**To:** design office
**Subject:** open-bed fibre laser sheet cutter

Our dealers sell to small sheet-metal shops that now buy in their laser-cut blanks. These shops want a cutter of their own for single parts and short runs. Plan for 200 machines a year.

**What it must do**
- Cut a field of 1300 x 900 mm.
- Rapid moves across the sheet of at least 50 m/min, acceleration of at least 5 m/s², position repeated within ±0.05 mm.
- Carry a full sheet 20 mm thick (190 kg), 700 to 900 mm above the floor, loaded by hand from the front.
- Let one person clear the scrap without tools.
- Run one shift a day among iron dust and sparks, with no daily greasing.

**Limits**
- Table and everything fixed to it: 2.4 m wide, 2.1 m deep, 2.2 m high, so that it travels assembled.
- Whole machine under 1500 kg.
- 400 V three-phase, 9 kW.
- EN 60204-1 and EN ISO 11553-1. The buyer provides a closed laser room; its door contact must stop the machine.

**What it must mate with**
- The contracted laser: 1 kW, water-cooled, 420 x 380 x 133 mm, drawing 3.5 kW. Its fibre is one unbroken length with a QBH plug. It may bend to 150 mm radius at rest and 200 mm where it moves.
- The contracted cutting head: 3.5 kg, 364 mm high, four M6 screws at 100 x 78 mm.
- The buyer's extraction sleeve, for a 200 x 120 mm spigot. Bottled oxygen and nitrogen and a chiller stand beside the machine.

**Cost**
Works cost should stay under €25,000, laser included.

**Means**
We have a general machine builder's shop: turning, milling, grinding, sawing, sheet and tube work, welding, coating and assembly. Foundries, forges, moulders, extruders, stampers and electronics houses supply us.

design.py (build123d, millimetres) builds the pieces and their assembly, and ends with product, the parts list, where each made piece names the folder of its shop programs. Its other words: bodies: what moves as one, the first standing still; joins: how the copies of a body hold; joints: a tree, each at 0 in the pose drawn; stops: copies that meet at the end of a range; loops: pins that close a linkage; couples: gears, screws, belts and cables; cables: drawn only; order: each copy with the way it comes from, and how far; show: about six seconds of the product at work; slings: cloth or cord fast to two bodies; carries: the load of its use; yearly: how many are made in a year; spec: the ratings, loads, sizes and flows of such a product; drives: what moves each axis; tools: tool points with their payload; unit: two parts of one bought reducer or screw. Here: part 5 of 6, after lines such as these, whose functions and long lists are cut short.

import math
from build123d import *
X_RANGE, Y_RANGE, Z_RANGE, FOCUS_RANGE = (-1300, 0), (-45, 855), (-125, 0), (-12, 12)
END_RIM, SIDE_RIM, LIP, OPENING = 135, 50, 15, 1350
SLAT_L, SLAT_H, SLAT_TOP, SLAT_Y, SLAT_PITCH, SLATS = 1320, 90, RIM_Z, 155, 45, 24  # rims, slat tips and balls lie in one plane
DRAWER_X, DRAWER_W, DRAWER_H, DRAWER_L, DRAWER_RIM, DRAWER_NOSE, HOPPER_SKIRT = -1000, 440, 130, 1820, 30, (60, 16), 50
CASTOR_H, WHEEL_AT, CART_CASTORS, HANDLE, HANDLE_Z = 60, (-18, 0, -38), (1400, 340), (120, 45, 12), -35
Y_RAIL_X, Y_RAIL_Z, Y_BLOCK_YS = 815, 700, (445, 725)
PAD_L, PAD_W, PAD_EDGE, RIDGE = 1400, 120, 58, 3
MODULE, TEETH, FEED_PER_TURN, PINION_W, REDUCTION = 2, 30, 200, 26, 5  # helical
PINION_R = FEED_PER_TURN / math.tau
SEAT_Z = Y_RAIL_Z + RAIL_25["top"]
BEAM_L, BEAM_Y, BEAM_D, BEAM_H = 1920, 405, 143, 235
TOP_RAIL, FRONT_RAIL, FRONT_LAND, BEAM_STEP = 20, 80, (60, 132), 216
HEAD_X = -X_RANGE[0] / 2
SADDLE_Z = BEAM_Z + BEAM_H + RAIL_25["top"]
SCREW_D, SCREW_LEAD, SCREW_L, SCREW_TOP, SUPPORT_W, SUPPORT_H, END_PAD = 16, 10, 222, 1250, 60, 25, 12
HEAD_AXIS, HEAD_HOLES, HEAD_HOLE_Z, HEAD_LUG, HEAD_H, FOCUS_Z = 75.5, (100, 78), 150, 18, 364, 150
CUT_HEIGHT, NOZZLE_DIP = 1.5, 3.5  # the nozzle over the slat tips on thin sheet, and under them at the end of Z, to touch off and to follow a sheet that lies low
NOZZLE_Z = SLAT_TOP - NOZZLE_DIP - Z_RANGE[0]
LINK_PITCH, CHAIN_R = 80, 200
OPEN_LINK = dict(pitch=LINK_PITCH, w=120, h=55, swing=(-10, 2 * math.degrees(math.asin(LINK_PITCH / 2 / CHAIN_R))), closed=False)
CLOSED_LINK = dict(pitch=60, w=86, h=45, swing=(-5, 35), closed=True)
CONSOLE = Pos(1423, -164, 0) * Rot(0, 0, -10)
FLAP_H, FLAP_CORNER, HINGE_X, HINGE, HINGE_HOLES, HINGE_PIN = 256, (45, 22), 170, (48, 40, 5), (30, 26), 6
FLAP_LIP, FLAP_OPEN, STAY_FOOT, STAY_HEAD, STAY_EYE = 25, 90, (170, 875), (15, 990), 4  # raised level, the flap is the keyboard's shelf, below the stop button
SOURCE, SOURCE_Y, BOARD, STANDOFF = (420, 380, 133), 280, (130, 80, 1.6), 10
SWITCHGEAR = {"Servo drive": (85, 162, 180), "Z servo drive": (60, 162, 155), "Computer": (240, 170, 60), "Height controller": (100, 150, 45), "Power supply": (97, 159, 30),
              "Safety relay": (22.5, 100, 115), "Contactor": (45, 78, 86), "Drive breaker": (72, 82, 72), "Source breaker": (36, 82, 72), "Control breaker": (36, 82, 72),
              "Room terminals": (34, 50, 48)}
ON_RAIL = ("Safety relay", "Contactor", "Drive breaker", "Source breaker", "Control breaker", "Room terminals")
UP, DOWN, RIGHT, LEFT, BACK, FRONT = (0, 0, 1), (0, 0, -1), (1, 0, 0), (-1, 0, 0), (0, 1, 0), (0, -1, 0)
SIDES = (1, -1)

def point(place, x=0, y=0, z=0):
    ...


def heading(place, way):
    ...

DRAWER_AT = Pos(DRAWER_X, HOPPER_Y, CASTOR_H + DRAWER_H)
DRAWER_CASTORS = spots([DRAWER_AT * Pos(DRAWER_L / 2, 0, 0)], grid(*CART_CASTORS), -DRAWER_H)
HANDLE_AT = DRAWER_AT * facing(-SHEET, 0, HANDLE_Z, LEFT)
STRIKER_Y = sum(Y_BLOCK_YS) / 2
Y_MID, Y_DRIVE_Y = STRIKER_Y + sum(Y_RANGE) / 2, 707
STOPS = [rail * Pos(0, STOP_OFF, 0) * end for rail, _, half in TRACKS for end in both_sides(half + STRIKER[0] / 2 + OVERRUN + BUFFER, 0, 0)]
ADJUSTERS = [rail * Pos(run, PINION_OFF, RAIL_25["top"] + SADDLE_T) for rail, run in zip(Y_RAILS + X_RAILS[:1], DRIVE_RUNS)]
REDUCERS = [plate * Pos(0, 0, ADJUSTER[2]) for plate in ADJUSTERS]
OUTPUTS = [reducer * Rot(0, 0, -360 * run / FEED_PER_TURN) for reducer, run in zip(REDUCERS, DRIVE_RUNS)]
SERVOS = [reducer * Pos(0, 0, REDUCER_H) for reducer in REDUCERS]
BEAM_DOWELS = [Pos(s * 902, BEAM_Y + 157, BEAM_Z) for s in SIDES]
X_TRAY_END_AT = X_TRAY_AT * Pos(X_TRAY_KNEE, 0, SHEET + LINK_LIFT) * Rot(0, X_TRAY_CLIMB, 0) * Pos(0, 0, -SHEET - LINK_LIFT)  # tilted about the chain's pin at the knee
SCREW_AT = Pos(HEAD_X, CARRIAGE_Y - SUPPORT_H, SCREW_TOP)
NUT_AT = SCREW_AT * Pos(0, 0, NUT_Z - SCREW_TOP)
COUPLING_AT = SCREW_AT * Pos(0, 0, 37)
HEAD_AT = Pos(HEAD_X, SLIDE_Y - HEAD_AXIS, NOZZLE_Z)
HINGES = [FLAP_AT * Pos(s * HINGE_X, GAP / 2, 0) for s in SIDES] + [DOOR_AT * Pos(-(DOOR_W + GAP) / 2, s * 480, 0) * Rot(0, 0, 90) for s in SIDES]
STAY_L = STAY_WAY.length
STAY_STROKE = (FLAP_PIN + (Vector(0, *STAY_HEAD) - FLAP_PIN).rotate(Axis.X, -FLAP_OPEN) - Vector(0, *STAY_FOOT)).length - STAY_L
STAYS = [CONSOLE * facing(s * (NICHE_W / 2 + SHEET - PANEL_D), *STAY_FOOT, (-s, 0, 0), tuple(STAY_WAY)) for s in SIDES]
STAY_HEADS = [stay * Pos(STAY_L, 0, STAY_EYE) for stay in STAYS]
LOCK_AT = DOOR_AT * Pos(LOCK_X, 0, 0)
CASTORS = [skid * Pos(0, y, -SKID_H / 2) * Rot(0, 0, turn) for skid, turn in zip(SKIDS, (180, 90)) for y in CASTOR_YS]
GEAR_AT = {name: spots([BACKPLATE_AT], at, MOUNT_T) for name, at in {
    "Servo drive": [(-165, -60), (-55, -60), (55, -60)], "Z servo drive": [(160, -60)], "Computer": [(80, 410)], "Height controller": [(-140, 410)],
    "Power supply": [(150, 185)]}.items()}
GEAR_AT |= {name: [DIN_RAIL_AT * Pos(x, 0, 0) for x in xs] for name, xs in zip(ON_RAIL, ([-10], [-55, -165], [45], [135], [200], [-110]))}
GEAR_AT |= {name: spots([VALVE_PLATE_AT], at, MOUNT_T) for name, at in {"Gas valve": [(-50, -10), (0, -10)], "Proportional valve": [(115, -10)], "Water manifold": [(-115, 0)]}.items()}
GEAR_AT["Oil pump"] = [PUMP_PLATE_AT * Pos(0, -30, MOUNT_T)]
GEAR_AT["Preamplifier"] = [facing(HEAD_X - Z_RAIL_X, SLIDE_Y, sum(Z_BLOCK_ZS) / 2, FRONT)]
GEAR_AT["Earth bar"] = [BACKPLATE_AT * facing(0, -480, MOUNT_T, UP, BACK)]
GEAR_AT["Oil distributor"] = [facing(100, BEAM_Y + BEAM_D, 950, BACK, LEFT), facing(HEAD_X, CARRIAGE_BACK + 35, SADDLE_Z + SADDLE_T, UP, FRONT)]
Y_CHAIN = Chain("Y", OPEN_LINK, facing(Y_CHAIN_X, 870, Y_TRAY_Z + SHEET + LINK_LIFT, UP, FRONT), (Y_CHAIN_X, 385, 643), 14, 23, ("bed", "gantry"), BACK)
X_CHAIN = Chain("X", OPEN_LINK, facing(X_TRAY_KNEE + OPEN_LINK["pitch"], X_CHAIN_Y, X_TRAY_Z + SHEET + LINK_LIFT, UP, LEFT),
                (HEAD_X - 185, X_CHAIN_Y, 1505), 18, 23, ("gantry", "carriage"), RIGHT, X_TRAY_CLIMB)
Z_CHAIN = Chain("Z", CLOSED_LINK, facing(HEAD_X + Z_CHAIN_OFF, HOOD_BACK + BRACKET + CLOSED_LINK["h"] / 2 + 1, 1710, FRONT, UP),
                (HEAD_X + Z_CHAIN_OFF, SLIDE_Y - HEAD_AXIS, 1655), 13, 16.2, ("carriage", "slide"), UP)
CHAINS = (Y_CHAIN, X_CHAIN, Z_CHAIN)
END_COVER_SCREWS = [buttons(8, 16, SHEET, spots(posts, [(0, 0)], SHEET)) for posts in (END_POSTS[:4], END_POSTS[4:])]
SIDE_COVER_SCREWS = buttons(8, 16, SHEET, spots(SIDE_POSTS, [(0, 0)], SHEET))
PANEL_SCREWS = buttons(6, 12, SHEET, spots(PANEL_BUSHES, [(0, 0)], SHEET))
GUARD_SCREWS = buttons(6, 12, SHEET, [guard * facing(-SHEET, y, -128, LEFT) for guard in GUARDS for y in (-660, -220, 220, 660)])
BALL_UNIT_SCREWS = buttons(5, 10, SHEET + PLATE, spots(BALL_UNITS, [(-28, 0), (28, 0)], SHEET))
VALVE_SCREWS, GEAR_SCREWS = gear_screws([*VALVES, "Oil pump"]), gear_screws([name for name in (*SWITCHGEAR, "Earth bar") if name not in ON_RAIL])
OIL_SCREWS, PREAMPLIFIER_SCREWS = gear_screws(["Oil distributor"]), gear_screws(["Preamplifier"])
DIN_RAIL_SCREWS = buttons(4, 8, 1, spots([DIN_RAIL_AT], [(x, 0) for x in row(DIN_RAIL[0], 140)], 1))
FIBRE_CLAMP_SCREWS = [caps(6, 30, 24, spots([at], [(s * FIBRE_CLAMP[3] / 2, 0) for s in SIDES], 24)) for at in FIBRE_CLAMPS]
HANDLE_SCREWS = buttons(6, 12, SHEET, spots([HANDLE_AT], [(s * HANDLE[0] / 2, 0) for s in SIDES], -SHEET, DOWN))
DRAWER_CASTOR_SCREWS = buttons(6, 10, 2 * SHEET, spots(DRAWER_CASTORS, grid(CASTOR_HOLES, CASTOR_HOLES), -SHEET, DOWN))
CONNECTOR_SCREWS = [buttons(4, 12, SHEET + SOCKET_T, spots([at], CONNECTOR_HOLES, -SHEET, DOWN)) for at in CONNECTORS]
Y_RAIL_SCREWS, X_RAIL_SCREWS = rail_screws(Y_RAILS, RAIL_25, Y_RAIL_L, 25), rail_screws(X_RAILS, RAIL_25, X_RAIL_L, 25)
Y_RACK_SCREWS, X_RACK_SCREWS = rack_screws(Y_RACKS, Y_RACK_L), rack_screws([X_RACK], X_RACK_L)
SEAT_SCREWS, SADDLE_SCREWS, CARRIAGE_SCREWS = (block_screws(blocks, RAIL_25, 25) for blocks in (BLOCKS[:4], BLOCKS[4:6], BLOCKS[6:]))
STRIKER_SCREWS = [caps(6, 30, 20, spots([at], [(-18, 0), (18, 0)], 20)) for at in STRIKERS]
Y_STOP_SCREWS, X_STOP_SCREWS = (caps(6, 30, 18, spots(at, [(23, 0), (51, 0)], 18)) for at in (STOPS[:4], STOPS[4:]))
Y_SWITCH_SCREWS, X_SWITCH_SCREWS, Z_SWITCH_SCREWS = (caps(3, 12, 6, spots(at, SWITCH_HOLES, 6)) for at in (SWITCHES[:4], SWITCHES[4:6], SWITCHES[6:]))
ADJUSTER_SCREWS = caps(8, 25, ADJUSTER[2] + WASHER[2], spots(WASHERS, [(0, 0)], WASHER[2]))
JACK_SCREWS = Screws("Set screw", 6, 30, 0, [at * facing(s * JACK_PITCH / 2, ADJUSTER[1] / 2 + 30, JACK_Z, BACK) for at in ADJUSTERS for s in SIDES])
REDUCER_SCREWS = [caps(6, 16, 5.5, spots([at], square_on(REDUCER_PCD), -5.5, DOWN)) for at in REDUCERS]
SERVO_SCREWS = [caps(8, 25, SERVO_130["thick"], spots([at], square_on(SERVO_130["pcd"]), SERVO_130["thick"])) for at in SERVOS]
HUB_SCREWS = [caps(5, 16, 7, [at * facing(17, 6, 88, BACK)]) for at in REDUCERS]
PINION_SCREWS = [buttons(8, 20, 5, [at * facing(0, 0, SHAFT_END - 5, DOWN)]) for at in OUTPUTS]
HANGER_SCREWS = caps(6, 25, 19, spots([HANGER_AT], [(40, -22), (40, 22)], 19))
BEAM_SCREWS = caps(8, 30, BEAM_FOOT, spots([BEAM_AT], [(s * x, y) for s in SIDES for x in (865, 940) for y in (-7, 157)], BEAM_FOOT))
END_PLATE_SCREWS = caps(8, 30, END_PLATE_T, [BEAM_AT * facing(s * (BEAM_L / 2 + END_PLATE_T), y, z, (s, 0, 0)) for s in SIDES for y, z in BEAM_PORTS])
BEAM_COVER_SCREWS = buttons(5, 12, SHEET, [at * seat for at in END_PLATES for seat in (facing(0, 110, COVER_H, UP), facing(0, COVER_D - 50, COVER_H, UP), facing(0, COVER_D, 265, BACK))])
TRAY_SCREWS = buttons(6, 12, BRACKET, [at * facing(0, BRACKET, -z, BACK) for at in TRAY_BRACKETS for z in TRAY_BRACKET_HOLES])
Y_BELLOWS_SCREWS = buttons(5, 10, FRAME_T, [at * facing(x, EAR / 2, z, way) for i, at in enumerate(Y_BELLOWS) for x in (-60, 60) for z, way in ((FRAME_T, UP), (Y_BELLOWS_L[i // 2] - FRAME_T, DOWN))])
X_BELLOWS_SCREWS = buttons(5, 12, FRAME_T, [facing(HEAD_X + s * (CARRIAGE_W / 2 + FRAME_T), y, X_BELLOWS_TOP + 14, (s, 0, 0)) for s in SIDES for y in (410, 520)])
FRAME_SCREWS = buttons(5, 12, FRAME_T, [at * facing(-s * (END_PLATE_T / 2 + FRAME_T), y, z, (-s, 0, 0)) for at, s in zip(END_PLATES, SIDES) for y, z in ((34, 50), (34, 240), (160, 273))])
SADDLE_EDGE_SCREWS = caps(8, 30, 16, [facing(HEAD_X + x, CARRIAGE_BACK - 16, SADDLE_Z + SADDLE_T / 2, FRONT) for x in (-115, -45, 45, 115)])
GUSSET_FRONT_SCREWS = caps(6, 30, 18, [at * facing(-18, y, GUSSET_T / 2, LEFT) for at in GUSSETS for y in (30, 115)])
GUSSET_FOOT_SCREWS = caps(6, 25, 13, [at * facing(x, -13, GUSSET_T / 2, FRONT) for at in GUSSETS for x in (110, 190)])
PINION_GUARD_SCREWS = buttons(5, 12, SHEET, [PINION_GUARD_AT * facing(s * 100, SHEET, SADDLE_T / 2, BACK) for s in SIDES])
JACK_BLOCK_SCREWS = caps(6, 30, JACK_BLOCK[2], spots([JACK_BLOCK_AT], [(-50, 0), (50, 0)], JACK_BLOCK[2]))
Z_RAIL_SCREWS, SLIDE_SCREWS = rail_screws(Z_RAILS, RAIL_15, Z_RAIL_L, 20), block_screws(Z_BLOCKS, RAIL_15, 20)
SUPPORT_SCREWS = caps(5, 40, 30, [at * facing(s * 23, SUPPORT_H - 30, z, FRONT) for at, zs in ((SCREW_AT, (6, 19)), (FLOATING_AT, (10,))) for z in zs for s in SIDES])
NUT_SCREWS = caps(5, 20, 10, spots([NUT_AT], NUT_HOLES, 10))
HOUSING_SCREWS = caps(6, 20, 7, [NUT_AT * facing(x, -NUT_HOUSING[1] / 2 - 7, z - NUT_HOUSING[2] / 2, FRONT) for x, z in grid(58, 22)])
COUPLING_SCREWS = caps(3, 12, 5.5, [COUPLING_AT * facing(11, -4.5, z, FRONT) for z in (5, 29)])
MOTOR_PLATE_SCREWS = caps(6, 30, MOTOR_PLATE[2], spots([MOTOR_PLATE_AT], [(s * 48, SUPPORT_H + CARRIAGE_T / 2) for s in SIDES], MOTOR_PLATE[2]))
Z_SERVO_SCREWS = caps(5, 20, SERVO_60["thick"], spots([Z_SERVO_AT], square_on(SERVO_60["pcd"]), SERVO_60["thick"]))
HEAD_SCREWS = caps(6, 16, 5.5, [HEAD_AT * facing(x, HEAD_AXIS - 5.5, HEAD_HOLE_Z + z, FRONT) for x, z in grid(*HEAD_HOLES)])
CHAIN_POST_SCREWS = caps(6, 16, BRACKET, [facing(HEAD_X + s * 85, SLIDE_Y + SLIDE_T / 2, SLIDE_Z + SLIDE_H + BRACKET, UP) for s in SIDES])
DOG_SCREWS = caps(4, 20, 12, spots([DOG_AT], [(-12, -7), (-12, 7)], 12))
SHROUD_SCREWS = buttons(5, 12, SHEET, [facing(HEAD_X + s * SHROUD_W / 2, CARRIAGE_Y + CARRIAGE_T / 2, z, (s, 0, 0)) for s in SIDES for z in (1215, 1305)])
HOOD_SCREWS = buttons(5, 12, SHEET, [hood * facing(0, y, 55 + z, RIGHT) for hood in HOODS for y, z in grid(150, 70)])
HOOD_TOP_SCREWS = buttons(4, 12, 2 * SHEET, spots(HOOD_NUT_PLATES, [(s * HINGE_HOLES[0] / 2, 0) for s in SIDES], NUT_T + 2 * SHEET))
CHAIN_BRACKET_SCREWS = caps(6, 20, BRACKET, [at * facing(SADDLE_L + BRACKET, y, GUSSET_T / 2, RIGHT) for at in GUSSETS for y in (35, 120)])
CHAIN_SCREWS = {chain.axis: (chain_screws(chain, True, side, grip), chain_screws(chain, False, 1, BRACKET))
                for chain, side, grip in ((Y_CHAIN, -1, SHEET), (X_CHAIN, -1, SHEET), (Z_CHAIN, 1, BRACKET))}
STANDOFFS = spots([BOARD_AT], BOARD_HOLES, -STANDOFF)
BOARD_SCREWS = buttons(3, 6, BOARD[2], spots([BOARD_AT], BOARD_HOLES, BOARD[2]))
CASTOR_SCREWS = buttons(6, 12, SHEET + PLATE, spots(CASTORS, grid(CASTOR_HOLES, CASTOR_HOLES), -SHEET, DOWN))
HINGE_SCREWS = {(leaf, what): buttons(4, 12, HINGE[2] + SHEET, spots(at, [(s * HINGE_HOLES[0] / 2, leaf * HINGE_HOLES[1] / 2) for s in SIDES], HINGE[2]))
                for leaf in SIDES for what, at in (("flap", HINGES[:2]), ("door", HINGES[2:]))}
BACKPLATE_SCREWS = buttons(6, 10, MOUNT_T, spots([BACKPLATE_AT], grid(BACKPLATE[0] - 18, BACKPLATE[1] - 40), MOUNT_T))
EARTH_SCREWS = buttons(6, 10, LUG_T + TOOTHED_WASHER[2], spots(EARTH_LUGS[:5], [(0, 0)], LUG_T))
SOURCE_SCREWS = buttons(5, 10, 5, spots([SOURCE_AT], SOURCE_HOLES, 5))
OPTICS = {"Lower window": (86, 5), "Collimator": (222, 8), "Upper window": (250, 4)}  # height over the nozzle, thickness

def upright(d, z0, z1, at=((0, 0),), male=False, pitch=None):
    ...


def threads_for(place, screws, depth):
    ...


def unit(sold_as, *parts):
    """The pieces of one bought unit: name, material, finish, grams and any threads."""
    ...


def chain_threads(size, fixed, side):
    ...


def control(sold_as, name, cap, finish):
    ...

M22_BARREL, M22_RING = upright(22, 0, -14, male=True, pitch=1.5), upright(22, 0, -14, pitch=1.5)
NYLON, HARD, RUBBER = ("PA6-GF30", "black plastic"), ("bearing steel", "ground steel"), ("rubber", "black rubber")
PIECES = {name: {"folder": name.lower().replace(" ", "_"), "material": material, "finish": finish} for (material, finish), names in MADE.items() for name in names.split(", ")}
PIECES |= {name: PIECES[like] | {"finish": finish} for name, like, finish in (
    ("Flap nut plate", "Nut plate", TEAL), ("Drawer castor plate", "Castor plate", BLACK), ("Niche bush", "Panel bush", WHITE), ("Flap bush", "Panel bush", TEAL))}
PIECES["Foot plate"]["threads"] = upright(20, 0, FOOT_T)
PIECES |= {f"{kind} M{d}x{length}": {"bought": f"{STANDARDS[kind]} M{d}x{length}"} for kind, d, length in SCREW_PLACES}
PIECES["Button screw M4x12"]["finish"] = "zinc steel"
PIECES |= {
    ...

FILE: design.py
    **unit("helical rack set, module 2, hardened and ground, with 30 tooth pinion", ("Y rack", "steel C45", "ground steel", 5200), ("X rack", "steel C45", "ground steel", 6000),
           ("Pinion", "case-hardening steel 16MnCr5", "ground steel", 660)),
    **unit("planetary reducer 90, 5:1, 110 N m, 3 arcmin", ("Reducer", "steel", "grey steel", 2600, threads_for(REDUCERS[0], REDUCER_SCREWS[0], 12.5) + threads_for(REDUCERS[0], SERVO_SCREWS[0], 15.5)),
           ("Reducer output", *HARD, 1000, threads_for(OUTPUTS[0], PINION_SCREWS[0], 17.5)), ("Reducer input", *HARD, 400, threads_for(REDUCERS[0], HUB_SCREWS[0], 13))),
    **unit("shaft key 6 x 6 x 28 with round ends, for a 22 mm shaft", ("Key", "steel C45", "bright steel", 7.5)),
    **unit("shaft end washer 8.4 x 32 x 4", ("End washer", "steel", "blackened steel", 23)),
    **unit("AC servo motor 130, 400 V 1.5 kW, 7.2 N m, 2000 rpm, 17 bit encoder", ("Y servo", "aluminium", "black paint", 5400), ("Y rotor", "steel", "bright steel", 2100)),
    **unit("AC servo motor 130, 400 V 1 kW, 4.8 N m, 2000 rpm, 17 bit encoder", ("X servo", "aluminium", "black paint", 5200), ("X rotor", "steel", "bright steel", 1800)),
    **unit("AC servo motor 60, 230 V 400 W, 1.27 N m, 3000 rpm, encoder, 24 V brake", ("Z servo", "aluminium", "black paint", 1500), ("Z rotor", "steel", "bright steel", 500)),
    **unit("ball screw and nut 16 x 10, thread 222 long, 10.8 kN", ("Ball screw", *HARD, 378, upright(12, 22, 36, male=True, pitch=1)), ("Ball nut", *HARD, 241)),
    **unit("polyurethane buffer 25 x 35, 90 Shore A, 70 J, with M6 stud", ("Buffer", *RUBBER, 24, upright(6, 0, -10, male=True))),
    **unit("inductive proximity sensor 30 x 18 x 10, 5 mm range, 24 V 0.3 W", ("Proximity sensor", "PBT-GF30", "yellow plastic", 12)),
    **unit("polyurethane buffer ring 16 x 26 x 12", ("End pad", *RUBBER, 5)),
    **unit("fixed bearing unit BK12, paired angular-contact bearings 7001", ("Fixed support", "steel", "blackened steel", 330), ("Fixed bearing", *HARD, 55)),
    **unit("bearing lock nut M12 x 1", ("Screw lock nut", "steel", "blackened steel", 12, upright(12, 0, 8, pitch=1))),
    **unit("floating bearing unit BF12, deep-groove bearing 6000", ("Floating support", "steel", "blackened steel", 280), ("Floating bearing", *HARD, 30)),
    **unit("bellows coupling 32 x 34 with clamp hubs, bores 10 and 14, 5 N m", ("Coupling", "aluminium", "aluminium", 55, threads_for(COUPLING_AT, COUPLING_SCREWS, 8))),
    **unit("autofocus laser cutting head for 3 kW, f 100 / 150, 24 V focus actuator, height sensor",
           ("Cutting head", "aluminium", "#303338 paint", 3250), ("Lens carrier", "aluminium", "aluminium", 35), ("Focusing lens", "glass", "clear", 13), ("Collimator", "glass", "clear", 13),
           ("Upper window", "glass", "clear", 6), ("Lower window", "glass", "clear", 8), ("Ceramic ring", "ceramic", "white plastic", 15), ("Lock ring", "stainless steel", "stainless steel", 45),
           ("Fibre collar", "stainless steel", "stainless steel", 110), ("Nozzle", "copper", "copper", 28)),
    **unit("QBH fibre connector", ("Fibre plug", "stainless steel", "stainless steel", 300)),
    **unit("pleated way cover 264 wide, 92 closed, 1200 extended, flame-resistant fabric", ("Front bellows", "fabric", "black fabric", 700)),
    **unit("pleated way cover 264 wide, 86 closed, 1110 extended, flame-resistant fabric", ("Rear bellows", "fabric", "black fabric", 650)),
    **unit("pleated beam cover, right, 116 closed, 1540 extended, flame-resistant fabric", ("Right bellows", "fabric", "black fabric", 1300)),
    **unit("pleated beam cover, left, 116 closed, 1540 extended, flame-resistant fabric", ("Left bellows", "fabric", "black fabric", 1300)),
    **unit(f"drag chain 45 x 100, pitch 80, R{CHAIN_R}, ends with brass M6 bushes and strain-relief clamps", ("Chain link", *NYLON, 120), ("Chain fixed end", *NYLON, 150, chain_threads(OPEN_LINK, True, -1)),
           ("Chain moving end", *NYLON, 150, chain_threads(OPEN_LINK, False, 1)), ("Cable clamp", *RUBBER, 48)),
    **unit("closed drag chain 35 x 66, pitch 60, ends with brass M6 bushes and strain-relief clamps", ("Z chain link", *NYLON, 80), ("Z chain fixed end", *NYLON, 80, chain_threads(CLOSED_LINK, True, 1)),
           ("Z chain moving end", *NYLON, 80, chain_threads(CLOSED_LINK, False, 1)), ("Z cable clamp", *RUBBER, 26)),
    **unit("split multi-cable grommet 76 x 36, NBR", ("Seat grommet", *RUBBER, 18)),
    **unit("edge grommet 60 x 110 for 6 mm plate, NBR", ("Hood grommet", *RUBBER, 8)),
    **unit("split membrane grommet 110 x 30 for 2 mm sheet, EPDM", ("Hose grommet", *RUBBER, 15)),
    **unit("membrane grommet 110 x 80 for 2 mm sheet, EPDM", ("Hand hole grommet", *RUBBER, 42)),
    **unit("ball transfer unit 25, two-hole flange, 50 kg", ("Ball unit", "steel", "zinc steel", 170)),
    **unit("manifold solenoid valve 2/2 with check valve and through outlet gallery, 3 MPa, 24 V 8 W", ("Gas valve", "brass", "brass", 450)),
    **unit("proportional oxygen regulator, 1 MPa, 24 V 3 W", ("Proportional valve", "aluminium", "light grey paint", 350)),
    **unit("cooling water manifold, two lines, with couplings for the chiller", ("Water manifold", "aluminium", "aluminium", 160)),
    **unit("way oil pump with 1.5 l tank, 24 V 20 W", ("Oil pump", "PA6", "grey plastic", 1800)),
    **unit("way oil metering distributor, six ports 4 mm, spare port plugged", ("Oil distributor", "aluminium", "aluminium", 80)),
    **unit("heavy-duty connector size 24 B, 24 poles and earth, 500 V 16 A, keyed, with latch", ("Harness socket", "aluminium", "grey paint", 350), ("Harness plug", "aluminium", "grey paint", 550)),

    **unit("screened heavy-duty connector size 24 B, 108 poles, 10 A, for 24 V signals, keyed, with latch",
           ("Signal socket", "aluminium", "aluminium", 350), ("Signal plug", "aluminium", "aluminium", 500)),
    **unit("tube clamp DIN 3015-1, size 3, for 20 mm, in two halves", ("Fibre clamp", "PA6", "black plastic", 18)),
    **unit("bow handle 12 mm, 120 between centres, tapped M6", ("Drawer handle", "steel", "zinc steel", 160, threads_for(HANDLE_AT, HANDLE_SCREWS, 12))),
    **unit("self-locking telescopic flap stay, 193 closed, 325 open, 500 N, with shoulder screws", ("Stay tube", "steel", "zinc steel", 170), ("Stay rod", "steel", "zinc steel", 70),
           ("Stay pivot", "steel", "zinc steel", 7, upright(6, 0, -10, male=True))),
    **unit("low swivel castor with brake, plate 62 x 62, 44 x 25 polyurethane, 80 kg", ("Castor fork", "steel", "zinc steel", 190), ("Castor wheel", "PA6", "black plastic", 45)),
    **unit("friction hinge 48 x 40, 4.5 N m", ("Hinge fixed leaf", "zinc", "black paint", 36), ("Hinge moving leaf", "zinc", "black paint", 28)),
    **unit("snap-in filter fan 146 x 146, 24 V 6 W, 100 m3/h", ("Filter fan", "ABS", "#23282c plastic", 350)),
    **unit("open-frame monitor 21.5 inch, 12 V 25 W", ("Monitor", "ABS", "#14181a plastic", 3200)),
    **unit("USB keyboard with touch pad", ("Keyboard", "ABS", "black plastic", 550)),
    **unit("weld stud M4 x 10, ISO 13918 PT, steel 4.8, copper plated", ("Weld stud", "steel", "copper", 1.1, upright(4, 0.8, 10, male=True))),
    **unit("flange nut DIN 6923 M4", ("Flange nut", "steel", "zinc steel", 1.3, upright(4, 0, 4.5))),
    **control("latching mushroom emergency stop switch, metal collar, two channels, 24 V", "Stop", "mushroom", "red plastic"),
    **control("push button with metal collar, red, 24 V", "Button", "cap", "red plastic"),
    **control("laser enable switch with key, metal collar, 24 V", "Key switch", "core", "chrome"),
    **unit("LED beacon 50 mm, amber, 24 V 2 W", ("Beacon", "PC", "orange plastic", 70, upright(22, 0, -20, male=True, pitch=1.5)), ("Beacon nut", "PA6", "black plastic", 1.5, upright(22, 0, 5, pitch=1.5))),
    **unit("quarter-turn cam lock 19 x 16 with key-locking T handle, cranked cam 38", ("Lock barrel", "zinc", "chrome", 18, upright(19, 0, -16, male=True, pitch=1)),
           ("Lock nut", "steel", "zinc steel", 3, upright(19, 0, 3, pitch=1)), ("Lock cam", "steel", "zinc steel", 28), ("Lock handle", "zinc", "black paint", 110)),
    **unit("main switch 400 V 32 A, 3-pole, lockable, centre fixing", ("Main switch", "PA6", "red plastic", 50, M22_BARREL), ("Main switch contacts", "PA6", "grey plastic", 200, M22_RING)),
    **unit("strain-relief gland M25 with lock nut, for a 16 mm lead", ("Gland", "PA6", "black plastic", 18, upright(25, 0, -10, male=True, pitch=1.5)),
           ("Gland nut", "PA6", "black plastic", 3, upright(25, 0, 6, pitch=1.5))),
    **unit("strain-relief gland M16 with lock nut, for a 6 mm lead", ("Room gland", "PA6", "black plastic", 10, upright(16, 0, -10, male=True, pitch=1.5)),
           ("Room gland nut", "PA6", "black plastic", 1.2, upright(16, 0, 5, pitch=1.5))),
    **unit("fibre laser source 1 kW, water-cooled, 230 V 3500 W", ("Laser source", "steel", "light grey paint", 28000)),
    **unit("earth terminal bar, six ways, 16 mm2", ("Earth bar", "brass", "brass", 95)),
    **unit("earth ring terminal M6, 6 mm2", ("Earth lug", "copper", "copper", 2)),
    **unit("serrated lock washer DIN 6798 A 6.4", ("Toothed washer", "spring steel", "zinc steel", 0.35)),
    **unit("top-hat rail EN 60715, 35 x 7.5, cut to length", ("DIN rail", "steel", "zinc steel", 165)),
    **unit("preamplifier for the capacitive height sensor, 24 V 1 W", ("Preamplifier", "aluminium", "black paint", 70)),
    **unit("hexagon standoff M3 x 10, male-female, brass", ("Standoff", "brass", "brass", 2.2, upright(3, 0, -6, male=True) + upright(3, STANDOFF, STANDOFF - 6))),
    **unit("servo drive 400 V 1.5 kW, 5 A, 15 A peak", ("Servo drive", "PC-ABS", "dark grey plastic", 2000)),
    **unit("servo drive 230 V 400 W, 2.6 A, 8 A peak", ("Z servo drive", "PC-ABS", "dark grey plastic", 1200)),
    **unit("industrial computer with four-axis motion card, 230 V 90 W", ("Computer", "aluminium", "black paint", 2500)),
    **unit("capacitive height controller, 24 V 10 W", ("Height controller", "aluminium", "black paint", 600)),
    **unit("enclosed power supply 230 V to 24 V, 150 W, 6.5 A", ("Power supply", "aluminium", "aluminium", 600)),
    **unit("two-channel safety relay with instant and delayed contacts, 24 V 2 W", ("Safety relay", "PA6", "yellow plastic", 200)),
    **unit("contactor 400 V 25 A, coil 24 V", ("Contactor", "PA6", "dark grey plastic", 400)),
    **unit("circuit breaker 400 V C16, 4-pole", ("Drive breaker", "PA6", "white plastic", 480)),
    **unit("circuit breaker 230 V C20, 2-pole", ("Source breaker", "PA6", "white plastic", 240)),
    **unit("circuit breaker 230 V C6, 2-pole", ("Control breaker", "PA6", "white plastic", 240)),
    **unit("six feed-through terminals 2.5 mm2 with end cover, for a top-hat rail", ("Room terminals", "PA6", "grey plastic", 60)),
}


# ---------------------------------------------------------------- order of assembly
def some(name, first, last=None):
    """Copies 1 to first, or first to last."""
    return [f"{name}-{i}" for i in (range(first, last + 1) if last else range(1, first + 1))]


def put(names, way=None, travel=150, path=None):
    step = {"put": [names] if isinstance(names, str) else names}
    return step | ({"path": [list(move) for move in path]} if path else {"from": [round(v, 4) for v in way], "travel": travel} if way else {})


def fasten(*sets, pick=slice(None), then=()):
    """One step for each way from which the screws are driven; then: the rest of their way out of a closed room."""
    steps = []
    for screws in sets:
        ways = {}
        for name, seat in list(zip(screws.names, screws.seats))[pick]:
            ways.setdefault(tuple(round(v, 4) + 0.0 for v in heading(seat, UP)), []).append(name)
        steps += [put(names, way, screws.length + 5, then and [Vector(way) * (screws.length + 5), *then]) for way, names in ways.items()]
    return steps


def group(name, steps, *way, **path):
    return [{"group": name, "steps": steps}, put(f"@{name}", *way, **path)]


def named(steps):
    return [name for step in steps for name in (named(step["steps"]) if "group" in step else step["put"]) if not name.startswith("@")]


def stop_steps(first, last):
    up = heading(STOPS[first - 1], UP)
    blocks = [step for i in range(first, last + 1) for step in group(f"stop {i}", [put(f"Stop block-{i}"), put(f"Buffer-{i}", heading(STOPS[i - 1], LEFT), 20)], up)]
    return [put(some("Dowel", first + len(BEAM_DOWELS), last + len(BEAM_DOWELS)), up, 30), *blocks]


def drive_steps(i, servo, rotor):
    n = i + 1
    gearing = [put(f"Adjusting plate-{n}"), put([f"Reducer-{n}", f"Reducer output-{n}", f"Reducer input-{n}"], UP, 90), *fasten(REDUCER_SCREWS[i]),
               put(f"Key-{n}", heading(OUTPUTS[i], RIGHT), 20), put(f"Pinion-{n}", DOWN, 50), put(f"End washer-{n}", DOWN, 20), *fasten(PINION_SCREWS[i])]
    return [*group(f"gearing {n}", gearing, path=[heading(ADJUSTERS[i], BACK) * 4.6, (0, 0, 300)]), put(some("Washer", 4 * i + 1, 4 * n), UP, 20),
            *fasten(ADJUSTER_SCREWS, pick=slice(4 * i, 4 * n)), put([servo, rotor], UP), *fasten(SERVO_SCREWS[i], HUB_SCREWS[i])]


def chain_steps(chain, fixed, moving, clamps, path):
    """The cheeks of each link are sprung open over the pins of the one before."""
    links = [put(name) | {"in_place": "opened"} for name in (*CHAIN_LINKS[chain.axis], moving)]
    clamps = [put(name, heading(at, way), 80) for name, at, way in zip(clamps, chain.clamps, (LEFT, RIGHT))]
    return [*group(f"{chain.axis} chain", [put(fixed), *links, *clamps], path=path), *fasten(*CHAIN_SCREWS[chain.axis])]


IN, OUT, ACROSS = heading(CONSOLE, BACK), heading(CONSOLE, FRONT), heading(CONSOLE, RIGHT)
BY_THE_DOOR = [(0, 0, 260), IN * 650]
CHAIN_LINKS = {"Y": some("Chain link", Y_CHAIN.count), "X": some("Chain link", Y_CHAIN.count + 1, Y_CHAIN.count + X_CHAIN.count), "Z": some("Z chain link", Z_CHAIN.count)}
HEAD_PARTS = [f"{name}-1" for name in ("Cutting head", *OPTICS, "Lens carrier", "Focusing lens", "Ceramic ring", "Lock ring", "Nozzle")]
RAIL_DEVICES, CONSOLE_WALLS = [copy for name in ON_RAIL for copy in some(name, len(GEAR_AT[name]))], ["Console switch side-1", "Console side-1"]

FRAME_STEPS = [
    put("Side beam-1"), put(some("Cross tube", 3), LEFT), put("Side beam-2", LEFT), put(some("Leg", 4) + some("Strut", 2), DOWN), put(some("Cross tie", 2) + some("Side tie", 2), DOWN, 300),
    put(some("Foot plate", 4), DOWN), put(["Beam cap-1", "Beam cap-3", *some("End post", 4)], FRONT), put(["Beam cap-2", "Beam cap-4", *some("End post", 5, 8), "Valve plate-1", "Pump plate-1"], BACK),
    put([*some("Side post", 2), *some("Side post", 5, 6), "Y tray-1"], RIGHT), put(some("Side post", 3, 4) + some("Side post", 7, 8), LEFT),
    put(some("Rail pad", 2) + some("Bellows plate", 4) + ["Front bearer-1", "Rear bearer-1"], UP), put("Hopper skirt-1", DOWN, 220), put(some("Hopper side", 2), UP, 600),
    put(["Hopper front-1", "Hopper back-1"], UP, 600), put("Fume duct-1", BACK, 1000), put(some("Comb", 3), UP), *group("deck", [put("Deck-1"), put("Deck strip-1", DOWN)], UP)]
FRONT_COVER_STEPS = [put("Front cover-1"), *group("trim", [put("Front trim-1"), put(some("Weld stud", 10, 15), BACK, 20)], FRONT, 30), put(some("Flange nut", 26, 31), BACK)]
BED_STEPS = [
    *(put(names, path=[(0, 0, 50), (0, 200 * s, 0)]) for s, ends in zip(SIDES, ((1, 2), (3, 4))) for names in (some("Levelling nut", *ends), some("Levelling bolt", *ends))),
    put(some("Levelling pad", 4), DOWN, 20), *group("front cover", FRONT_COVER_STEPS, path=[(0, 0, LIP), (0, -200, 0)]), *fasten(END_COVER_SCREWS[0]),
    *group("panel", [put("Front panel-1"), put(some("Panel bush", 6), BACK, 30)], FRONT), *fasten(PANEL_SCREWS),
    put(some("Y rail", 2) + some("Y rack", 2), UP), *fasten(Y_RAIL_SCREWS, Y_RACK_SCREWS),
    *(put([f"Guide block-{i}", f"Guide block-{i + 2}"], path=[(0, Y_MID - PAD_L / 2 - 50 - Y_BLOCK_YS[i - 1], 0), (0, 0, 150)]) for i in (2, 1)),
    put(some("Proximity sensor", 4), UP), *fasten(Y_SWITCH_SCREWS), *stop_steps(1, 4), *fasten(Y_STOP_SCREWS),
    put(["Harness socket-1", "Signal socket-1"], UP, 40), *fasten(*CONNECTOR_SCREWS[:2]), put(some("Flange nut", 10, 17), UP, 70), put(some("Ball unit", 4), UP), *fasten(BALL_UNIT_SCREWS),
    put([*some("Gas valve", 2), "Proportional valve-1", "Water manifold-1", "Oil pump-1"], BACK), *fasten(VALVE_SCREWS),
    put("Toothed washer-2", RIGHT), put("Earth lug-2", RIGHT), *fasten(EARTH_SCREWS, pick=slice(1, 2)), put("Fibre clamp-3", RIGHT), put("Fibre clamp-4", RIGHT), *fasten(FIBRE_CLAMP_SCREWS[1])]
SEAT_STEPS = [
    *group("right seat", [put("Right seat-1"), put("Dowel-9", DOWN, 30), put(["Striker-1", "Chain hanger-1", "Seat grommet-1"], DOWN, 50), *fasten(STRIKER_SCREWS[0], HANGER_SCREWS)], UP, 200),
    *group("left seat", [put("Left seat-1"), put("Dowel-10", DOWN, 30), put("Striker-2", DOWN, 50), *fasten(STRIKER_SCREWS[1])], UP), *fasten(SEAT_SCREWS)]
BEAM_STEPS = [
    put("Beam-1"), put(["X rail-1", "X rack-1"], UP), put(["X rail-2", *some("Proximity sensor", 5, 6)], FRONT), *fasten(X_RAIL_SCREWS, X_RACK_SCREWS, X_SWITCH_SCREWS),
    *stop_steps(5, 6), *fasten(X_STOP_SCREWS), put(["Oil distributor-1", *some("Toothed washer", 3, 4)], BACK), put(some("Earth lug", 3, 4), BACK),
    *fasten(OIL_SCREWS, pick=slice(2)), *fasten(EARTH_SCREWS, pick=slice(2, 4))]
SCREW_STEPS = [
    put(["Ball screw-1", "Ball nut-1"]), put("Nut housing-1", DOWN, 220), *fasten(NUT_SCREWS), put(["Locating pin-3", "Diamond pin-3"], FRONT, 30), put("End pad-1", UP, 80), put("End pad-2", DOWN, 50),
    put(["Fixed support-1", "Fixed bearing-1"], UP, 70), put("Screw lock nut-1", UP, 40), put(["Floating support-1", "Floating bearing-1"], DOWN, 40), put("Coupling-1", UP, 30)]
CARRIAGE_STEPS = [
    put(["Guide block-5", "Guide block-8"], RIGHT, 420), put(["Guide block-6", "Guide block-7"], RIGHT, 250),
    *group("saddle", [put("Saddle-1"), put(["Locating pin-1", "Diamond pin-1"], FRONT, 30), put(some("Gusset", 2), UP), *fasten(GUSSET_FOOT_SCREWS)], UP), *fasten(SADDLE_SCREWS),
    put(["Oil distributor-2", "Toothed washer-5"], UP), put("Earth lug-5", UP), *fasten(OIL_SCREWS, pick=slice(2, 4)), *fasten(EARTH_SCREWS, pick=slice(4, 5)),
    *group("carriage plate", [put("Carriage plate-1"), put(["Locating pin-2", "Diamond pin-2"], UP, 30), put("Dowel-11", BACK, 30), put("Striker-3", BACK, 50), *fasten(STRIKER_SCREWS[2])], FRONT),
    *fasten(CARRIAGE_SCREWS, SADDLE_EDGE_SCREWS, GUSSET_FRONT_SCREWS),
    put(some("Z rail", 2) + some("Proximity sensor", 7, 8), FRONT), *fasten(Z_RAIL_SCREWS, Z_SWITCH_SCREWS), *group("ball screw", SCREW_STEPS, FRONT), *fasten(SUPPORT_SCREWS),
    put(["Z guide block-1", "Z guide block-3"], UP, 320), put(["Z guide block-2", "Z guide block-4"], UP, 200),
    put("Motor plate-1", UP), *fasten(MOTOR_PLATE_SCREWS), put(["Z servo-1", "Z rotor-1"], UP), *fasten(Z_SERVO_SCREWS, COUPLING_SCREWS)]
SLIDE_STEPS = [
    *group("slide", [put("Z slide-1"), put(some("Locating pin", 4, 5), FRONT, 30), put("Switch dog-1", RIGHT, 40), put("Chain post-1", UP), *fasten(DOG_SCREWS, CHAIN_POST_SCREWS)], FRONT),
    *fasten(SLIDE_SCREWS, HOUSING_SCREWS), put("Preamplifier-1", FRONT), *fasten(PREAMPLIFIER_SCREWS)]
FIBRE_STEPS = [put("Fibre collar-1"), put("Fibre plug-1", UP, 70) | {"turn": {"at": list(point(HEAD_AT)), "axis": UP, "angle": 90}}]
HEAD_STEPS = [*group("head", [put(HEAD_PARTS), *group("fibre", FIBRE_STEPS, UP, 70)], FRONT, 200), *fasten(HEAD_SCREWS, then=[(0, -10, 0), (0, 0, -200)])]
GANTRY_STEPS = [
    *fasten(BEAM_SCREWS), put(some("Dowel", 2), UP, 40), *drive_steps(0, "Y servo-1", "Y rotor-1"), *drive_steps(1, "Y servo-2", "Y rotor-2"), *fasten(JACK_SCREWS, pick=slice(4)),
    put(some("Jack nut", 2), RIGHT, 20), put(some("Jack nut", 3, 4), LEFT, 20),
    *group("tray", [put("X tray-1"), put(some("Tray bracket", 2), DOWN)], BACK),
    *group("tray end", [put("X tray end-1"), put(some("Tray bracket", 3, 4), heading(X_TRAY_END_AT, DOWN))], BACK, 250), *fasten(TRAY_SCREWS),
    *(step for i, side in enumerate(("Right", "Left"))
      for step in group(f"{side} end", [put(f"End plate-{i + 1}"), put(f"{side} bellows-1", (-SIDES[i], 0, 0)), *fasten(FRAME_SCREWS, pick=slice(3 * i, 3 * i + 3))], UP, 600)),
    *fasten(END_PLATE_SCREWS),
    *group("right cover", [put("Right end cover-1"), put("End cover lid-1", RIGHT)], RIGHT), *group("left cover", [put("Left end cover-1"), put("End cover lid-2", LEFT)], LEFT),
    *fasten(BEAM_COVER_SCREWS)]
X_DRIVE_STEPS = [
    *fasten(X_BELLOWS_SCREWS), *drive_steps(2, "X servo-1", "X rotor-1"), put("Jack block-1", BACK, 60), *fasten(JACK_BLOCK_SCREWS), *fasten(JACK_SCREWS, pick=slice(4, 6)),
    put(some("Jack nut", 5, 6), BACK, 20), put("Pinion guard-1", BACK, 70), *fasten(PINION_GUARD_SCREWS),
    *group("chain bracket", [put("Chain bracket-1"), put(["Chain shelf-1", "Hood grommet-1"], BACK)], BACK), *fasten(CHAIN_BRACKET_SCREWS)]
CHAIN_STEPS = [
    *chain_steps(Y_CHAIN, "Chain fixed end-1", "Chain moving end-1", some("Cable clamp", 2), [(0, 0, 60), (200, 0, 0)]),
    *chain_steps(X_CHAIN, "Chain fixed end-2", "Chain moving end-2", some("Cable clamp", 3, 4), [(0, 0, 60), (0, 200, 0)]),
    *chain_steps(Z_CHAIN, "Z chain fixed end-1", "Z chain moving end-1", some("Z cable clamp", 2), [(0, 0, 150)])]
SHROUD_STEPS = [*group("shroud", [put("Shroud-1"), put("Shroud top-1", UP)], FRONT, 300), *fasten(SHROUD_SCREWS)]
HOOD_STEPS = [
    *(step for i, way in ((1, RIGHT), (2, LEFT)) for step in group(f"hood {i}", [put(f"Hood-{i}"), put(f"Nut plate-{6 + i}", DOWN, 20)], way)), *fasten(HOOD_SCREWS),
    put("Hood top-1", path=[(0, 0, 5), (300, 0, 0)]), *fasten(HOOD_TOP_SCREWS)]
DRAWER_STEPS = group("drawer", [
    put("Drawer-1"), put("Drawer front-1", LEFT), put("Drawer back-1", RIGHT), put(some("Drawer castor plate", 4), UP), put("Drawer handle-1", LEFT), *fasten(HANDLE_SCREWS),
    *(put([f"Castor fork-{i}", f"Castor wheel-{i}"], DOWN, 40) for i in range(5, 9)), *fasten(DRAWER_CASTOR_SCREWS)], LEFT, 2000)
COVER_STEPS = [
    put(some("Front bellows", 2), UP, 60), put(some("Rear bellows", 2), UP), *fasten(Y_BELLOWS_SCREWS, then=[(0, 0, 60)]),
    put("Rear cover-1", path=[(0, 0, LIP), (0, 200, 0)]), *fasten(END_COVER_SCREWS[1]), put("Side cover-1", RIGHT), put("Side cover-2", LEFT), *fasten(SIDE_COVER_SCREWS)]
TABLE_STEPS = [
    put(some("Guard", 2), UP, 200), *fasten(GUARD_SCREWS, pick=slice(3, 5)),
    *(step for s, pick in zip(SIDES, (slice(3), slice(5, 8))) for step in fasten(GUARD_SCREWS, pick=pick, then=[(-60 * s, 0, 0), (0, 0, 200)])), put(some("Slat", SLATS), UP)]
BEZEL_STEPS = [
    put("Bezel-1"), put(["Screen well-1", *some("Weld stud", 5, 8)], IN), put(some("Weld stud", 4), IN), put("Monitor-1", IN), put(some("Flange nut", 4), IN, 50),
    put(["Stop collar-1", "Stop mushroom-1"], OUT), *(put([f"Button collar-{i}", f"Button cap-{i}"], OUT) for i in (1, 2)), put(["Key switch collar-1", "Key switch core-1"], OUT),
    put(["Stop contacts-1", *some("Button contacts", 2), "Key switch contacts-1"], IN)]
BACKPLATE_STEPS = [
    put("Backplate-1"), put([copy for name in SWITCHGEAR if name not in ON_RAIL for copy in some(name, len(GEAR_AT[name]))] + some("Standoff", len(STANDOFFS)), IN),
    put(["Output board-1", "Earth bar-1", "DIN rail-1"], IN, 200), *fasten(GEAR_SCREWS, BOARD_SCREWS, DIN_RAIL_SCREWS), put(RAIL_DEVICES, IN)]
FLAP_STEPS = [
    put("Flap-1"), put(some("Flap nut plate", 2) + some("Flap bush", 2), IN),
    *(put(names, ACROSS * -s, 20) for i, s in enumerate(SIDES, 1) for names in ([f"Stay tube-{i}", f"Stay rod-{i}"], f"Stay pivot-{i + 2}"))]
DOOR_STEPS = [
    put("Door-1"), put([*some("Nut plate", 5, 6), "Weld stud-9"], OUT), put("Toothed washer-6", OUT), put("Earth lug-6", OUT), put("Flange nut-9", OUT),
    put("Lock barrel-1", IN, 40), put("Lock nut-1", OUT, 40), put("Lock cam-1", OUT, 40), put("Lock handle-1", IN, 40)]
CONSOLE_STEPS = [
    put("Console front-1"), put("Niche-1", IN, 650), put("Niche cheek-1", ACROSS), put("Niche cheek-2", -ACROSS), put(some("Niche bush", 2), OUT, 200),
    put(some("Nut plate", 2), IN), put("Console floor-1", DOWN),
    *(step for i, s in enumerate(SIDES, 1) for step in group(f"console side {i}", [put(CONSOLE_WALLS[i - 1]), put(f"Backplate rail-{3 - i}", ACROSS * -s)], ACROSS * s)),
    *group("console back", [put("Console back-1"), put(["Door stop-1", *some("Nut plate", 3, 4)], OUT)], IN),
    *(step for i in (1, 2) for step in group(f"skid {i}", [put(f"Skid-{i}"), put(f"Castor plate-{2 * i - 1}", OUT), put(f"Castor plate-{2 * i}", IN)], DOWN)), put(some("Skid cap", 2), OUT),
    *(put([f"Castor fork-{i}", f"Castor wheel-{i}"], DOWN, 40) for i in range(1, 5)), *fasten(CASTOR_SCREWS), put(some("Filter fan", 2), OUT),
    put("Beacon-1", UP), put("Beacon nut-1", DOWN, 40), *group("bezel", BEZEL_STEPS, OUT), put(some("Flange nut", 5, 8), IN, 50),
    put(some("Hand hole grommet", 2), path=[(0, 0, -30), OUT * 200]), put("Toothed washer-1", path=BY_THE_DOOR), put("Earth lug-1", path=BY_THE_DOOR),
    *fasten(EARTH_SCREWS, pick=slice(1), then=BY_THE_DOOR),
    put("Laser source-1", path=BY_THE_DOOR), *fasten(SOURCE_SCREWS, then=BY_THE_DOOR), *group("backplate", BACKPLATE_STEPS, IN, 350), *fasten(BACKPLATE_SCREWS),
    put("Fibre clamp-1", path=BY_THE_DOOR), put("Fibre clamp-2", path=BY_THE_DOOR), *fasten(FIBRE_CLAMP_SCREWS[0], then=BY_THE_DOOR),
    put("Main switch-1", ACROSS), put("Main switch contacts-1", path=[ACROSS * -50, IN * 400]),
    put(["Gland-1", "Room gland-1", "Hose grommet-1"], IN), put(["Gland nut-1", "Room gland nut-1", "Harness socket-2"], path=[OUT * 18, *BY_THE_DOOR]), put("Signal socket-2", path=[OUT * 18, *BY_THE_DOOR]),
    *fasten(*CONNECTOR_SCREWS[2:]), put(some("Flange nut", 18, 25), path=[OUT * 70, *BY_THE_DOOR]),
    put("Keyboard-1", path=[(0, 0, 20), OUT * 300]), *group("flap", FLAP_STEPS, OUT, 250),
    *(put(f"Stay pivot-{i}", path=[ACROSS * -30 * s, OUT * 70, (OUT + DOWN) * 130]) for i, s in enumerate(SIDES, 1)),
    *(put([f"Hinge fixed leaf-{i}", f"Hinge moving leaf-{i}"], OUT, 50) for i in (1, 2)),
    *fasten(HINGE_SCREWS[1, "flap"], HINGE_SCREWS[-1, "flap"]), *group("door", DOOR_STEPS, path=[ACROSS * 1.5, IN * 100]),
    *(put([f"Hinge fixed leaf-{i}", f"Hinge moving leaf-{i}"], IN, 50) for i in (3, 4)), *fasten(HINGE_SCREWS[1, "door"], HINGE_SCREWS[-1, "door"])]
ORDER = [*FRAME_STEPS, *BED_STEPS, *TABLE_STEPS, *SEAT_STEPS, *group("beam", [*BEAM_STEPS, *CARRIAGE_STEPS, *SLIDE_STEPS], UP), *GANTRY_STEPS, *HEAD_STEPS, *X_DRIVE_STEPS,
         *CHAIN_STEPS, *SHROUD_STEPS, *HOOD_STEPS, *COVER_STEPS, *DRAWER_STEPS, *group("console", CONSOLE_STEPS, RIGHT),
         put(["Harness plug-1", "Signal plug-1"], DOWN, 30), put(["Harness plug-2", "Signal plug-2"], IN, 50)]

# ---------------------------------------------------------------- bodies, joins and joints
ROTORS = {"right Y": ("Y servo-1", "Y rotor-1"), "left Y": ("Y servo-2", "Y rotor-2"), "X": ("X servo-1", "X rotor-1")}
MEMBERS = {  # a later body takes its copies from the earlier ones
    "bed": named(ORDER),
    "gantry": named(SEAT_STEPS + BEAM_STEPS + GANTRY_STEPS) + some("Guide block", 4) + ["Chain moving end-1", "Chain fixed end-2", *some("Cable clamp", 2, 3)] + CHAIN_SCREWS["Y"][1].names + CHAIN_SCREWS["X"][0].names
    + some("Front bellows", 2) + some("Rear bellows", 2) + Y_BELLOWS_SCREWS.names[1:8:2] + Y_BELLOWS_SCREWS.names[8::2],
    "carriage": named(CARRIAGE_STEPS + X_DRIVE_STEPS + SHROUD_STEPS + HOOD_STEPS) + ["Chain moving end-2", "Z chain fixed end-1", "Cable clamp-4", "Z cable clamp-1", "Right bellows-1", "Left bellows-1"]
    + CHAIN_SCREWS["X"][1].names + CHAIN_SCREWS["Z"][0].names,
    "slide": named(SLIDE_STEPS + HEAD_STEPS) + some("Z guide block", 4) + ["Ball nut-1", "Nut housing-1", "Z chain moving end-1", "Z cable clamp-2", "Locating pin-3", "Diamond pin-3"]
    + NUT_SCREWS.names + CHAIN_SCREWS["Z"][1].names,
    "focus": ["Lens carrier-1", "Focusing lens-1"],
    "Z screw": ["Ball screw-1", *some("End pad", 2), "Fixed bearing-1", "Floating bearing-1", "Screw lock nut-1", "Coupling-1", "Z rotor-1", *COUPLING_SCREWS.names],
    **{f"{name} pinion": [f"{part}-{i + 1}" for part in ("Reducer output", "Key", "Pinion", "End washer")] + PINION_SCREWS[i].names for i, name in enumerate(ROTORS)},
    **{f"{name} rotor": [rotor, f"Reducer input-{i + 1}", *HUB_SCREWS[i].names] for i, (name, (_, rotor)) in enumerate(ROTORS.items())},
    "drawer": named(DRAWER_STEPS),
    **{f"drawer wheel {i}": [f"Castor wheel-{len(CASTORS) + i}"] for i in range(1, 5)},
    "flap": named(FLAP_STEPS) + some("Hinge moving leaf", 2) + HINGE_SCREWS[-1, "flap"].names,
    **{f"stay {part} {i}": [f"Stay {part}-{i}"] for part in ("tube", "rod") for i in (1, 2)},
    "door": named(DOOR_STEPS) + some("Hinge moving leaf", 3, 4) + HINGE_SCREWS[-1, "door"].names,
    "lock": ["Lock cam-1", "Lock handle-1"],
    **{body: [link] for chain in CHAINS for body, link in zip(chain.bodies[1:], CHAIN_LINKS[chain.axis])},
}
BODY_OF = {name: body for body, names in MEMBERS.items() for name in names}


def joined(kind, firsts, seconds):
    """Each of the first copies with one of the second, each of which takes an equal run of neighbours."""
    return [[name, seconds[i * len(seconds) // len(firsts)], kind] for i, name in enumerate(firsts)]


def welds(firsts, seconds):
    return [[a, b, "weld"] for a in firsts for b in seconds]


JOINS = [  # MAG on the frame, TIG on the covers, capacitor discharge on the studs
    *welds(some("Cross tube", 3), some("Side beam", 2)), *welds(["Leg-1", "Leg-3", "Strut-1"], ["Side beam-1", "Side tie-1"]), *welds(["Leg-2", "Leg-4", "Strut-2"], ["Side beam-2", "Side tie-2"]),
    *joined("weld", some("Leg", 4), some("Cross tie", 2)), *joined("weld", some("Foot plate", 4), some("Leg", 4)), *joined("weld", some("End post", 8), some("Leg", 4)),
    *joined("weld", some("Side post", 8)[::2], some("Leg", 4)), *joined("weld", some("Side post", 8)[1::2], some("Side beam", 2) * 2),
    *joined("weld", some("Bellows plate", 4), some("Side beam", 2) * 2), *joined("weld", some("Beam cap", 4), some("Side beam", 2)),
    *joined("weld", some("Rail pad", 2), some("Side beam", 2)), *joined("weld", some("Hopper side", 2), some("Side beam", 2)),
    *welds(["Hopper front-1", "Hopper back-1"], some("Hopper side", 2)), *welds(["Fume duct-1"], ["Hopper back-1", "Cross tie-2"]),
    *welds(["Hopper skirt-1"], [*some("Side tie", 2), *some("Hopper side", 2), "Hopper front-1", "Hopper back-1"]),
    *welds(["Front bearer-1"], ["Cross tube-1", *some("Side beam", 2)]), ["Rear bearer-1", "Cross tube-3", "weld"], ["Chain shelf-1", "Chain bracket-1", "weld"],
    *welds(some("Comb", 3), some("Cross tube", 2)), *welds(["Deck-1"], some("Cross tube", 2, 3)), *welds(["Valve plate-1", "Pump plate-1"], ["Cross tube-3", "Cross tie-2"]), *welds(["Y tray-1"], ["Leg-1", "Leg-3"]),
    *welds(some("Panel bush", 6), ["Front panel-1"]), *welds(["Drawer front-1", "Drawer back-1", *some("Drawer castor plate", 4)], ["Drawer-1"]),
    *welds(some("Tray bracket", 2), ["X tray-1"]), *welds(some("Tray bracket", 3, 4), ["X tray end-1"]),
    *joined("weld", [*some("End cover lid", 2), "Shroud top-1", *some("Nut plate", 7, 8)], ["Right end cover-1", "Left end cover-1", "Shroud-1", *some("Hood", 2)]),
    *welds(CONSOLE_WALLS, ["Console front-1", "Console back-1", "Console floor-1"]), *welds(["Console front-1", "Console back-1", *some("Skid", 2)], ["Console floor-1"]),
    *welds(some("Niche cheek", 2), ["Niche-1", "Console front-1"]), ["Niche-1", "Console front-1", "weld"], ["Door stop-1", "Console back-1", "weld"],
    *joined("weld", some("Backplate rail", 2), CONSOLE_WALLS[::-1]), *joined("weld", some("Skid cap", 2), some("Skid", 2)),
    ["Screen well-1", "Bezel-1", "weld"], *joined("weld", some("Weld stud", 8), ["Screen well-1", "Bezel-1"]),
    *joined("weld", some("Nut plate", 6) + some("Flap nut plate", 2), ["Console front-1", "Console back-1", "Door-1", "Flap-1"]), *joined("weld", some("Castor plate", 4), some("Skid", 2)),
    ["Deck strip-1", "Deck-1", "weld"], ["Weld stud-9", "Door-1", "weld"], *welds(some("Weld stud", 10, 15), ["Front trim-1"]),
    *joined("weld", some("Niche bush", 2), some("Niche cheek", 2)), *welds(some("Flap bush", 2), ["Flap-1"]),
    *joined("snap", ["Seat grommet-1", "Hood grommet-1", "Hose grommet-1"], ["Right seat-1", "Chain bracket-1", "Console back-1"]), *joined("snap", some("Hand hole grommet", 2), ["Niche-1"]),
    *joined("snap", some("Filter fan", 2), ["Console front-1"]), *joined("snap", RAIL_DEVICES, ["DIN rail-1"]),
    *[[slat, comb, "rests"] for slat in some("Slat", SLATS) for comb in some("Comb", 3)], ["Keyboard-1", "Niche-1", "rests"],
    *joined("press", some("Dowel", 2), ["Right seat-1", "Left seat-1"]),  # m6 in H7, driven into holes that are reamed once the beam is square
    *joined("press", some("Dowel", 3, 8), [*some("Rail pad", 2), "Beam-1"]), *joined("press", some("Dowel", 9, 11), ["Right seat-1", "Left seat-1", "Carriage plate-1"]),

    *(join for pin in ("Locating pin", "Diamond pin") for join in joined("press", some(pin, 3), ["Saddle-1", "Carriage plate-1", "Nut housing-1"])),
    *joined("press", some("Locating pin", 4, 5), ["Z slide-1"]),
    ["Floating bearing-1", "Ball screw-1", "press"],
    *joined("press", some("End pad", 2), ["Ball screw-1"]),
    *joined("clamp", some("Reducer input", 3), [rotor for _, rotor in ROTORS.values()]), ["Coupling-1", "Ball screw-1", "clamp"], ["Coupling-1", "Z rotor-1", "clamp"],
]


def joint(name, kind, on, moves, at, axis, travel=None, **more):
    return {"name": name, "type": kind, "on": on, "moves": moves, "at": list(at), "axis": list(axis), **({"range": list(travel)} if travel else {}), **more}


JOINTS = [
    joint("Y", "slide", "bed", "gantry", (0, STRIKER_Y, SEAT_Z), BACK, Y_RANGE),
    joint("X", "slide", "gantry", "carriage", (HEAD_X, BEAM_Y + TOP_RAIL, SADDLE_Z), RIGHT, X_RANGE),
    joint("Z", "slide", "carriage", "slide", point(NUT_AT), UP, Z_RANGE),
    joint("focus", "slide", "slide", "focus", point(HEAD_AT, z=FOCUS_Z), UP, FOCUS_RANGE),
    joint("Z screw", "hinge", "carriage", "Z screw", point(SCREW_AT), UP),
    *(joint(f"{name} {part}", "hinge", BODY_OF[servo], f"{name} {part}", point(places[i]), UP) for i, (name, (servo, _)) in enumerate(ROTORS.items())
      for part, places in (("pinion", REDUCERS), ("rotor", SERVOS))),
    joint("drawer", "slide", "bed", "drawer", point(DRAWER_AT), LEFT, (0, DRAWER_L), comes_out=True),  # it rolls on the floor, and the hopper's skirt guides its rim
    *(joint(f"drawer wheel {i}", "hinge", "drawer", f"drawer wheel {i}", point(at, *WHEEL_AT), BACK) for i, at in enumerate(DRAWER_CASTORS, 1)),
    joint("flap", "hinge", "bed", "flap", point(HINGES[0], z=HINGE_PIN), -ACROSS, (0, FLAP_OPEN), holds_by=["Hinge fixed leaf-1", "Hinge moving leaf-1"]),
    *(joint(f"stay tube {i}", "hinge", "bed", f"stay tube {i}", point(at), ACROSS) for i, at in enumerate(STAYS, 1)),
    *(joint(f"stay rod {i}", "slide", f"stay tube {i}", f"stay rod {i}", point(at, STAY_L / 2, 0, 1.5 * STAY_EYE), heading(at, RIGHT), (0, STAY_STROKE)) for i, at in enumerate(STAYS, 1)),
    joint("door", "hinge", "bed", "door", point(HINGES[2], z=HINGE_PIN), DOWN, (0, 165), holds_by=["Hinge fixed leaf-3", "Hinge moving leaf-3"]),
    joint("lock", "hinge", "door", "lock", point(LOCK_AT), IN, (-90, 0), holds_by=["Lock barrel-1", "Lock cam-1"]),
    *(joint(body, "hinge", before, body, point(link), heading(chain.place, FRONT), i and chain.swing(i), **{"limp" if i else "slack": True})
      for chain in CHAINS for i, (before, body, link) in enumerate(zip(chain.bodies, chain.bodies[1:], chain.links))),
]


def run_to(start, end, feed):
    count = math.ceil((end - start).length / 200)
    stages = [tuple(round(v) for v in start + (end - start) * (i / count)) for i in range(count + 1)]
    steps = []
    for before, after in zip(stages, stages[1:]):
        move = dict(zip("XYZ", after))
        for chain in CHAINS:
            old, new = (chain.hinges(pose["XYZ".index(chain.axis)]) for pose in (before, after))
            led = sorted(range(chain.count), key=lambda i: new[i] - old[i])[1:-1]
            if old != new:
                move |= {chain.bodies[i + 1]: round(new[i], 3) for i in sorted(led)}
        steps.append({"move": move, "seconds": round(math.dist(before, after) / feed, 2), "steady": True})
    return steps


def show():
    rapid, feed, lift = 1000, 470, Vector(0, 0, NOZZLE_Z - SLAT_TOP - CUT_HEIGHT)
    home, corner = Vector(), Vector(X_RANGE[0], Y_RANGE[1])
    cut = [Vector(-400, 300) + Vector(280, 0).rotate(Axis.Z, 60 * i) - lift for i in range(2, 9)]
    steps = run_to(home, corner, rapid) + run_to(corner, cut[0] + lift, rapid) + run_to(cut[0] + lift, cut[0], feed)
    steps[-1]["move"]["focus"] = -2
    steps += [{"light": True, "seconds": 0.3}, *(step for a, b in zip(cut, [*cut[1:], cut[0] + lift]) for step in run_to(a, b, feed)), *run_to(cut[0] + lift, home, rapid)]
    steps[-1]["move"]["focus"] = 0
    return steps


RACK_THRUST = REDUCTION * 0.95 / (PINION_R / 1000)  # newtons for each N m of the motor
SCREW_THRUST = math.tau * 0.9 / (SCREW_LEAD / 1000)

product = {
    "name": "Open-bed fibre laser cutting machine, 1300 x 900",
    "yearly": 200,
    "pieces": PIECES,
    "bodies": {body: [name for name, owner in BODY_OF.items() if owner == body] for body in MEMBERS},
    "joins": JOINS,
    "joints": JOINTS,
    "loops": [{"between": chain.bodies[-2:], "at": list(point(chain.moving)), "axis": list(heading(chain.place, FRONT))} for chain in CHAINS]
    + [{"between": [f"stay rod {i}", "flap"], "at": list(point(at, z=STAY_EYE / 2)), "axis": list(ACROSS)} for i, at in enumerate(STAY_HEADS, 1)],
    "stops": [{"joint": "flap", "at": FLAP_OPEN, "between": ["Stay rod-1", "Stay tube-1"]}],
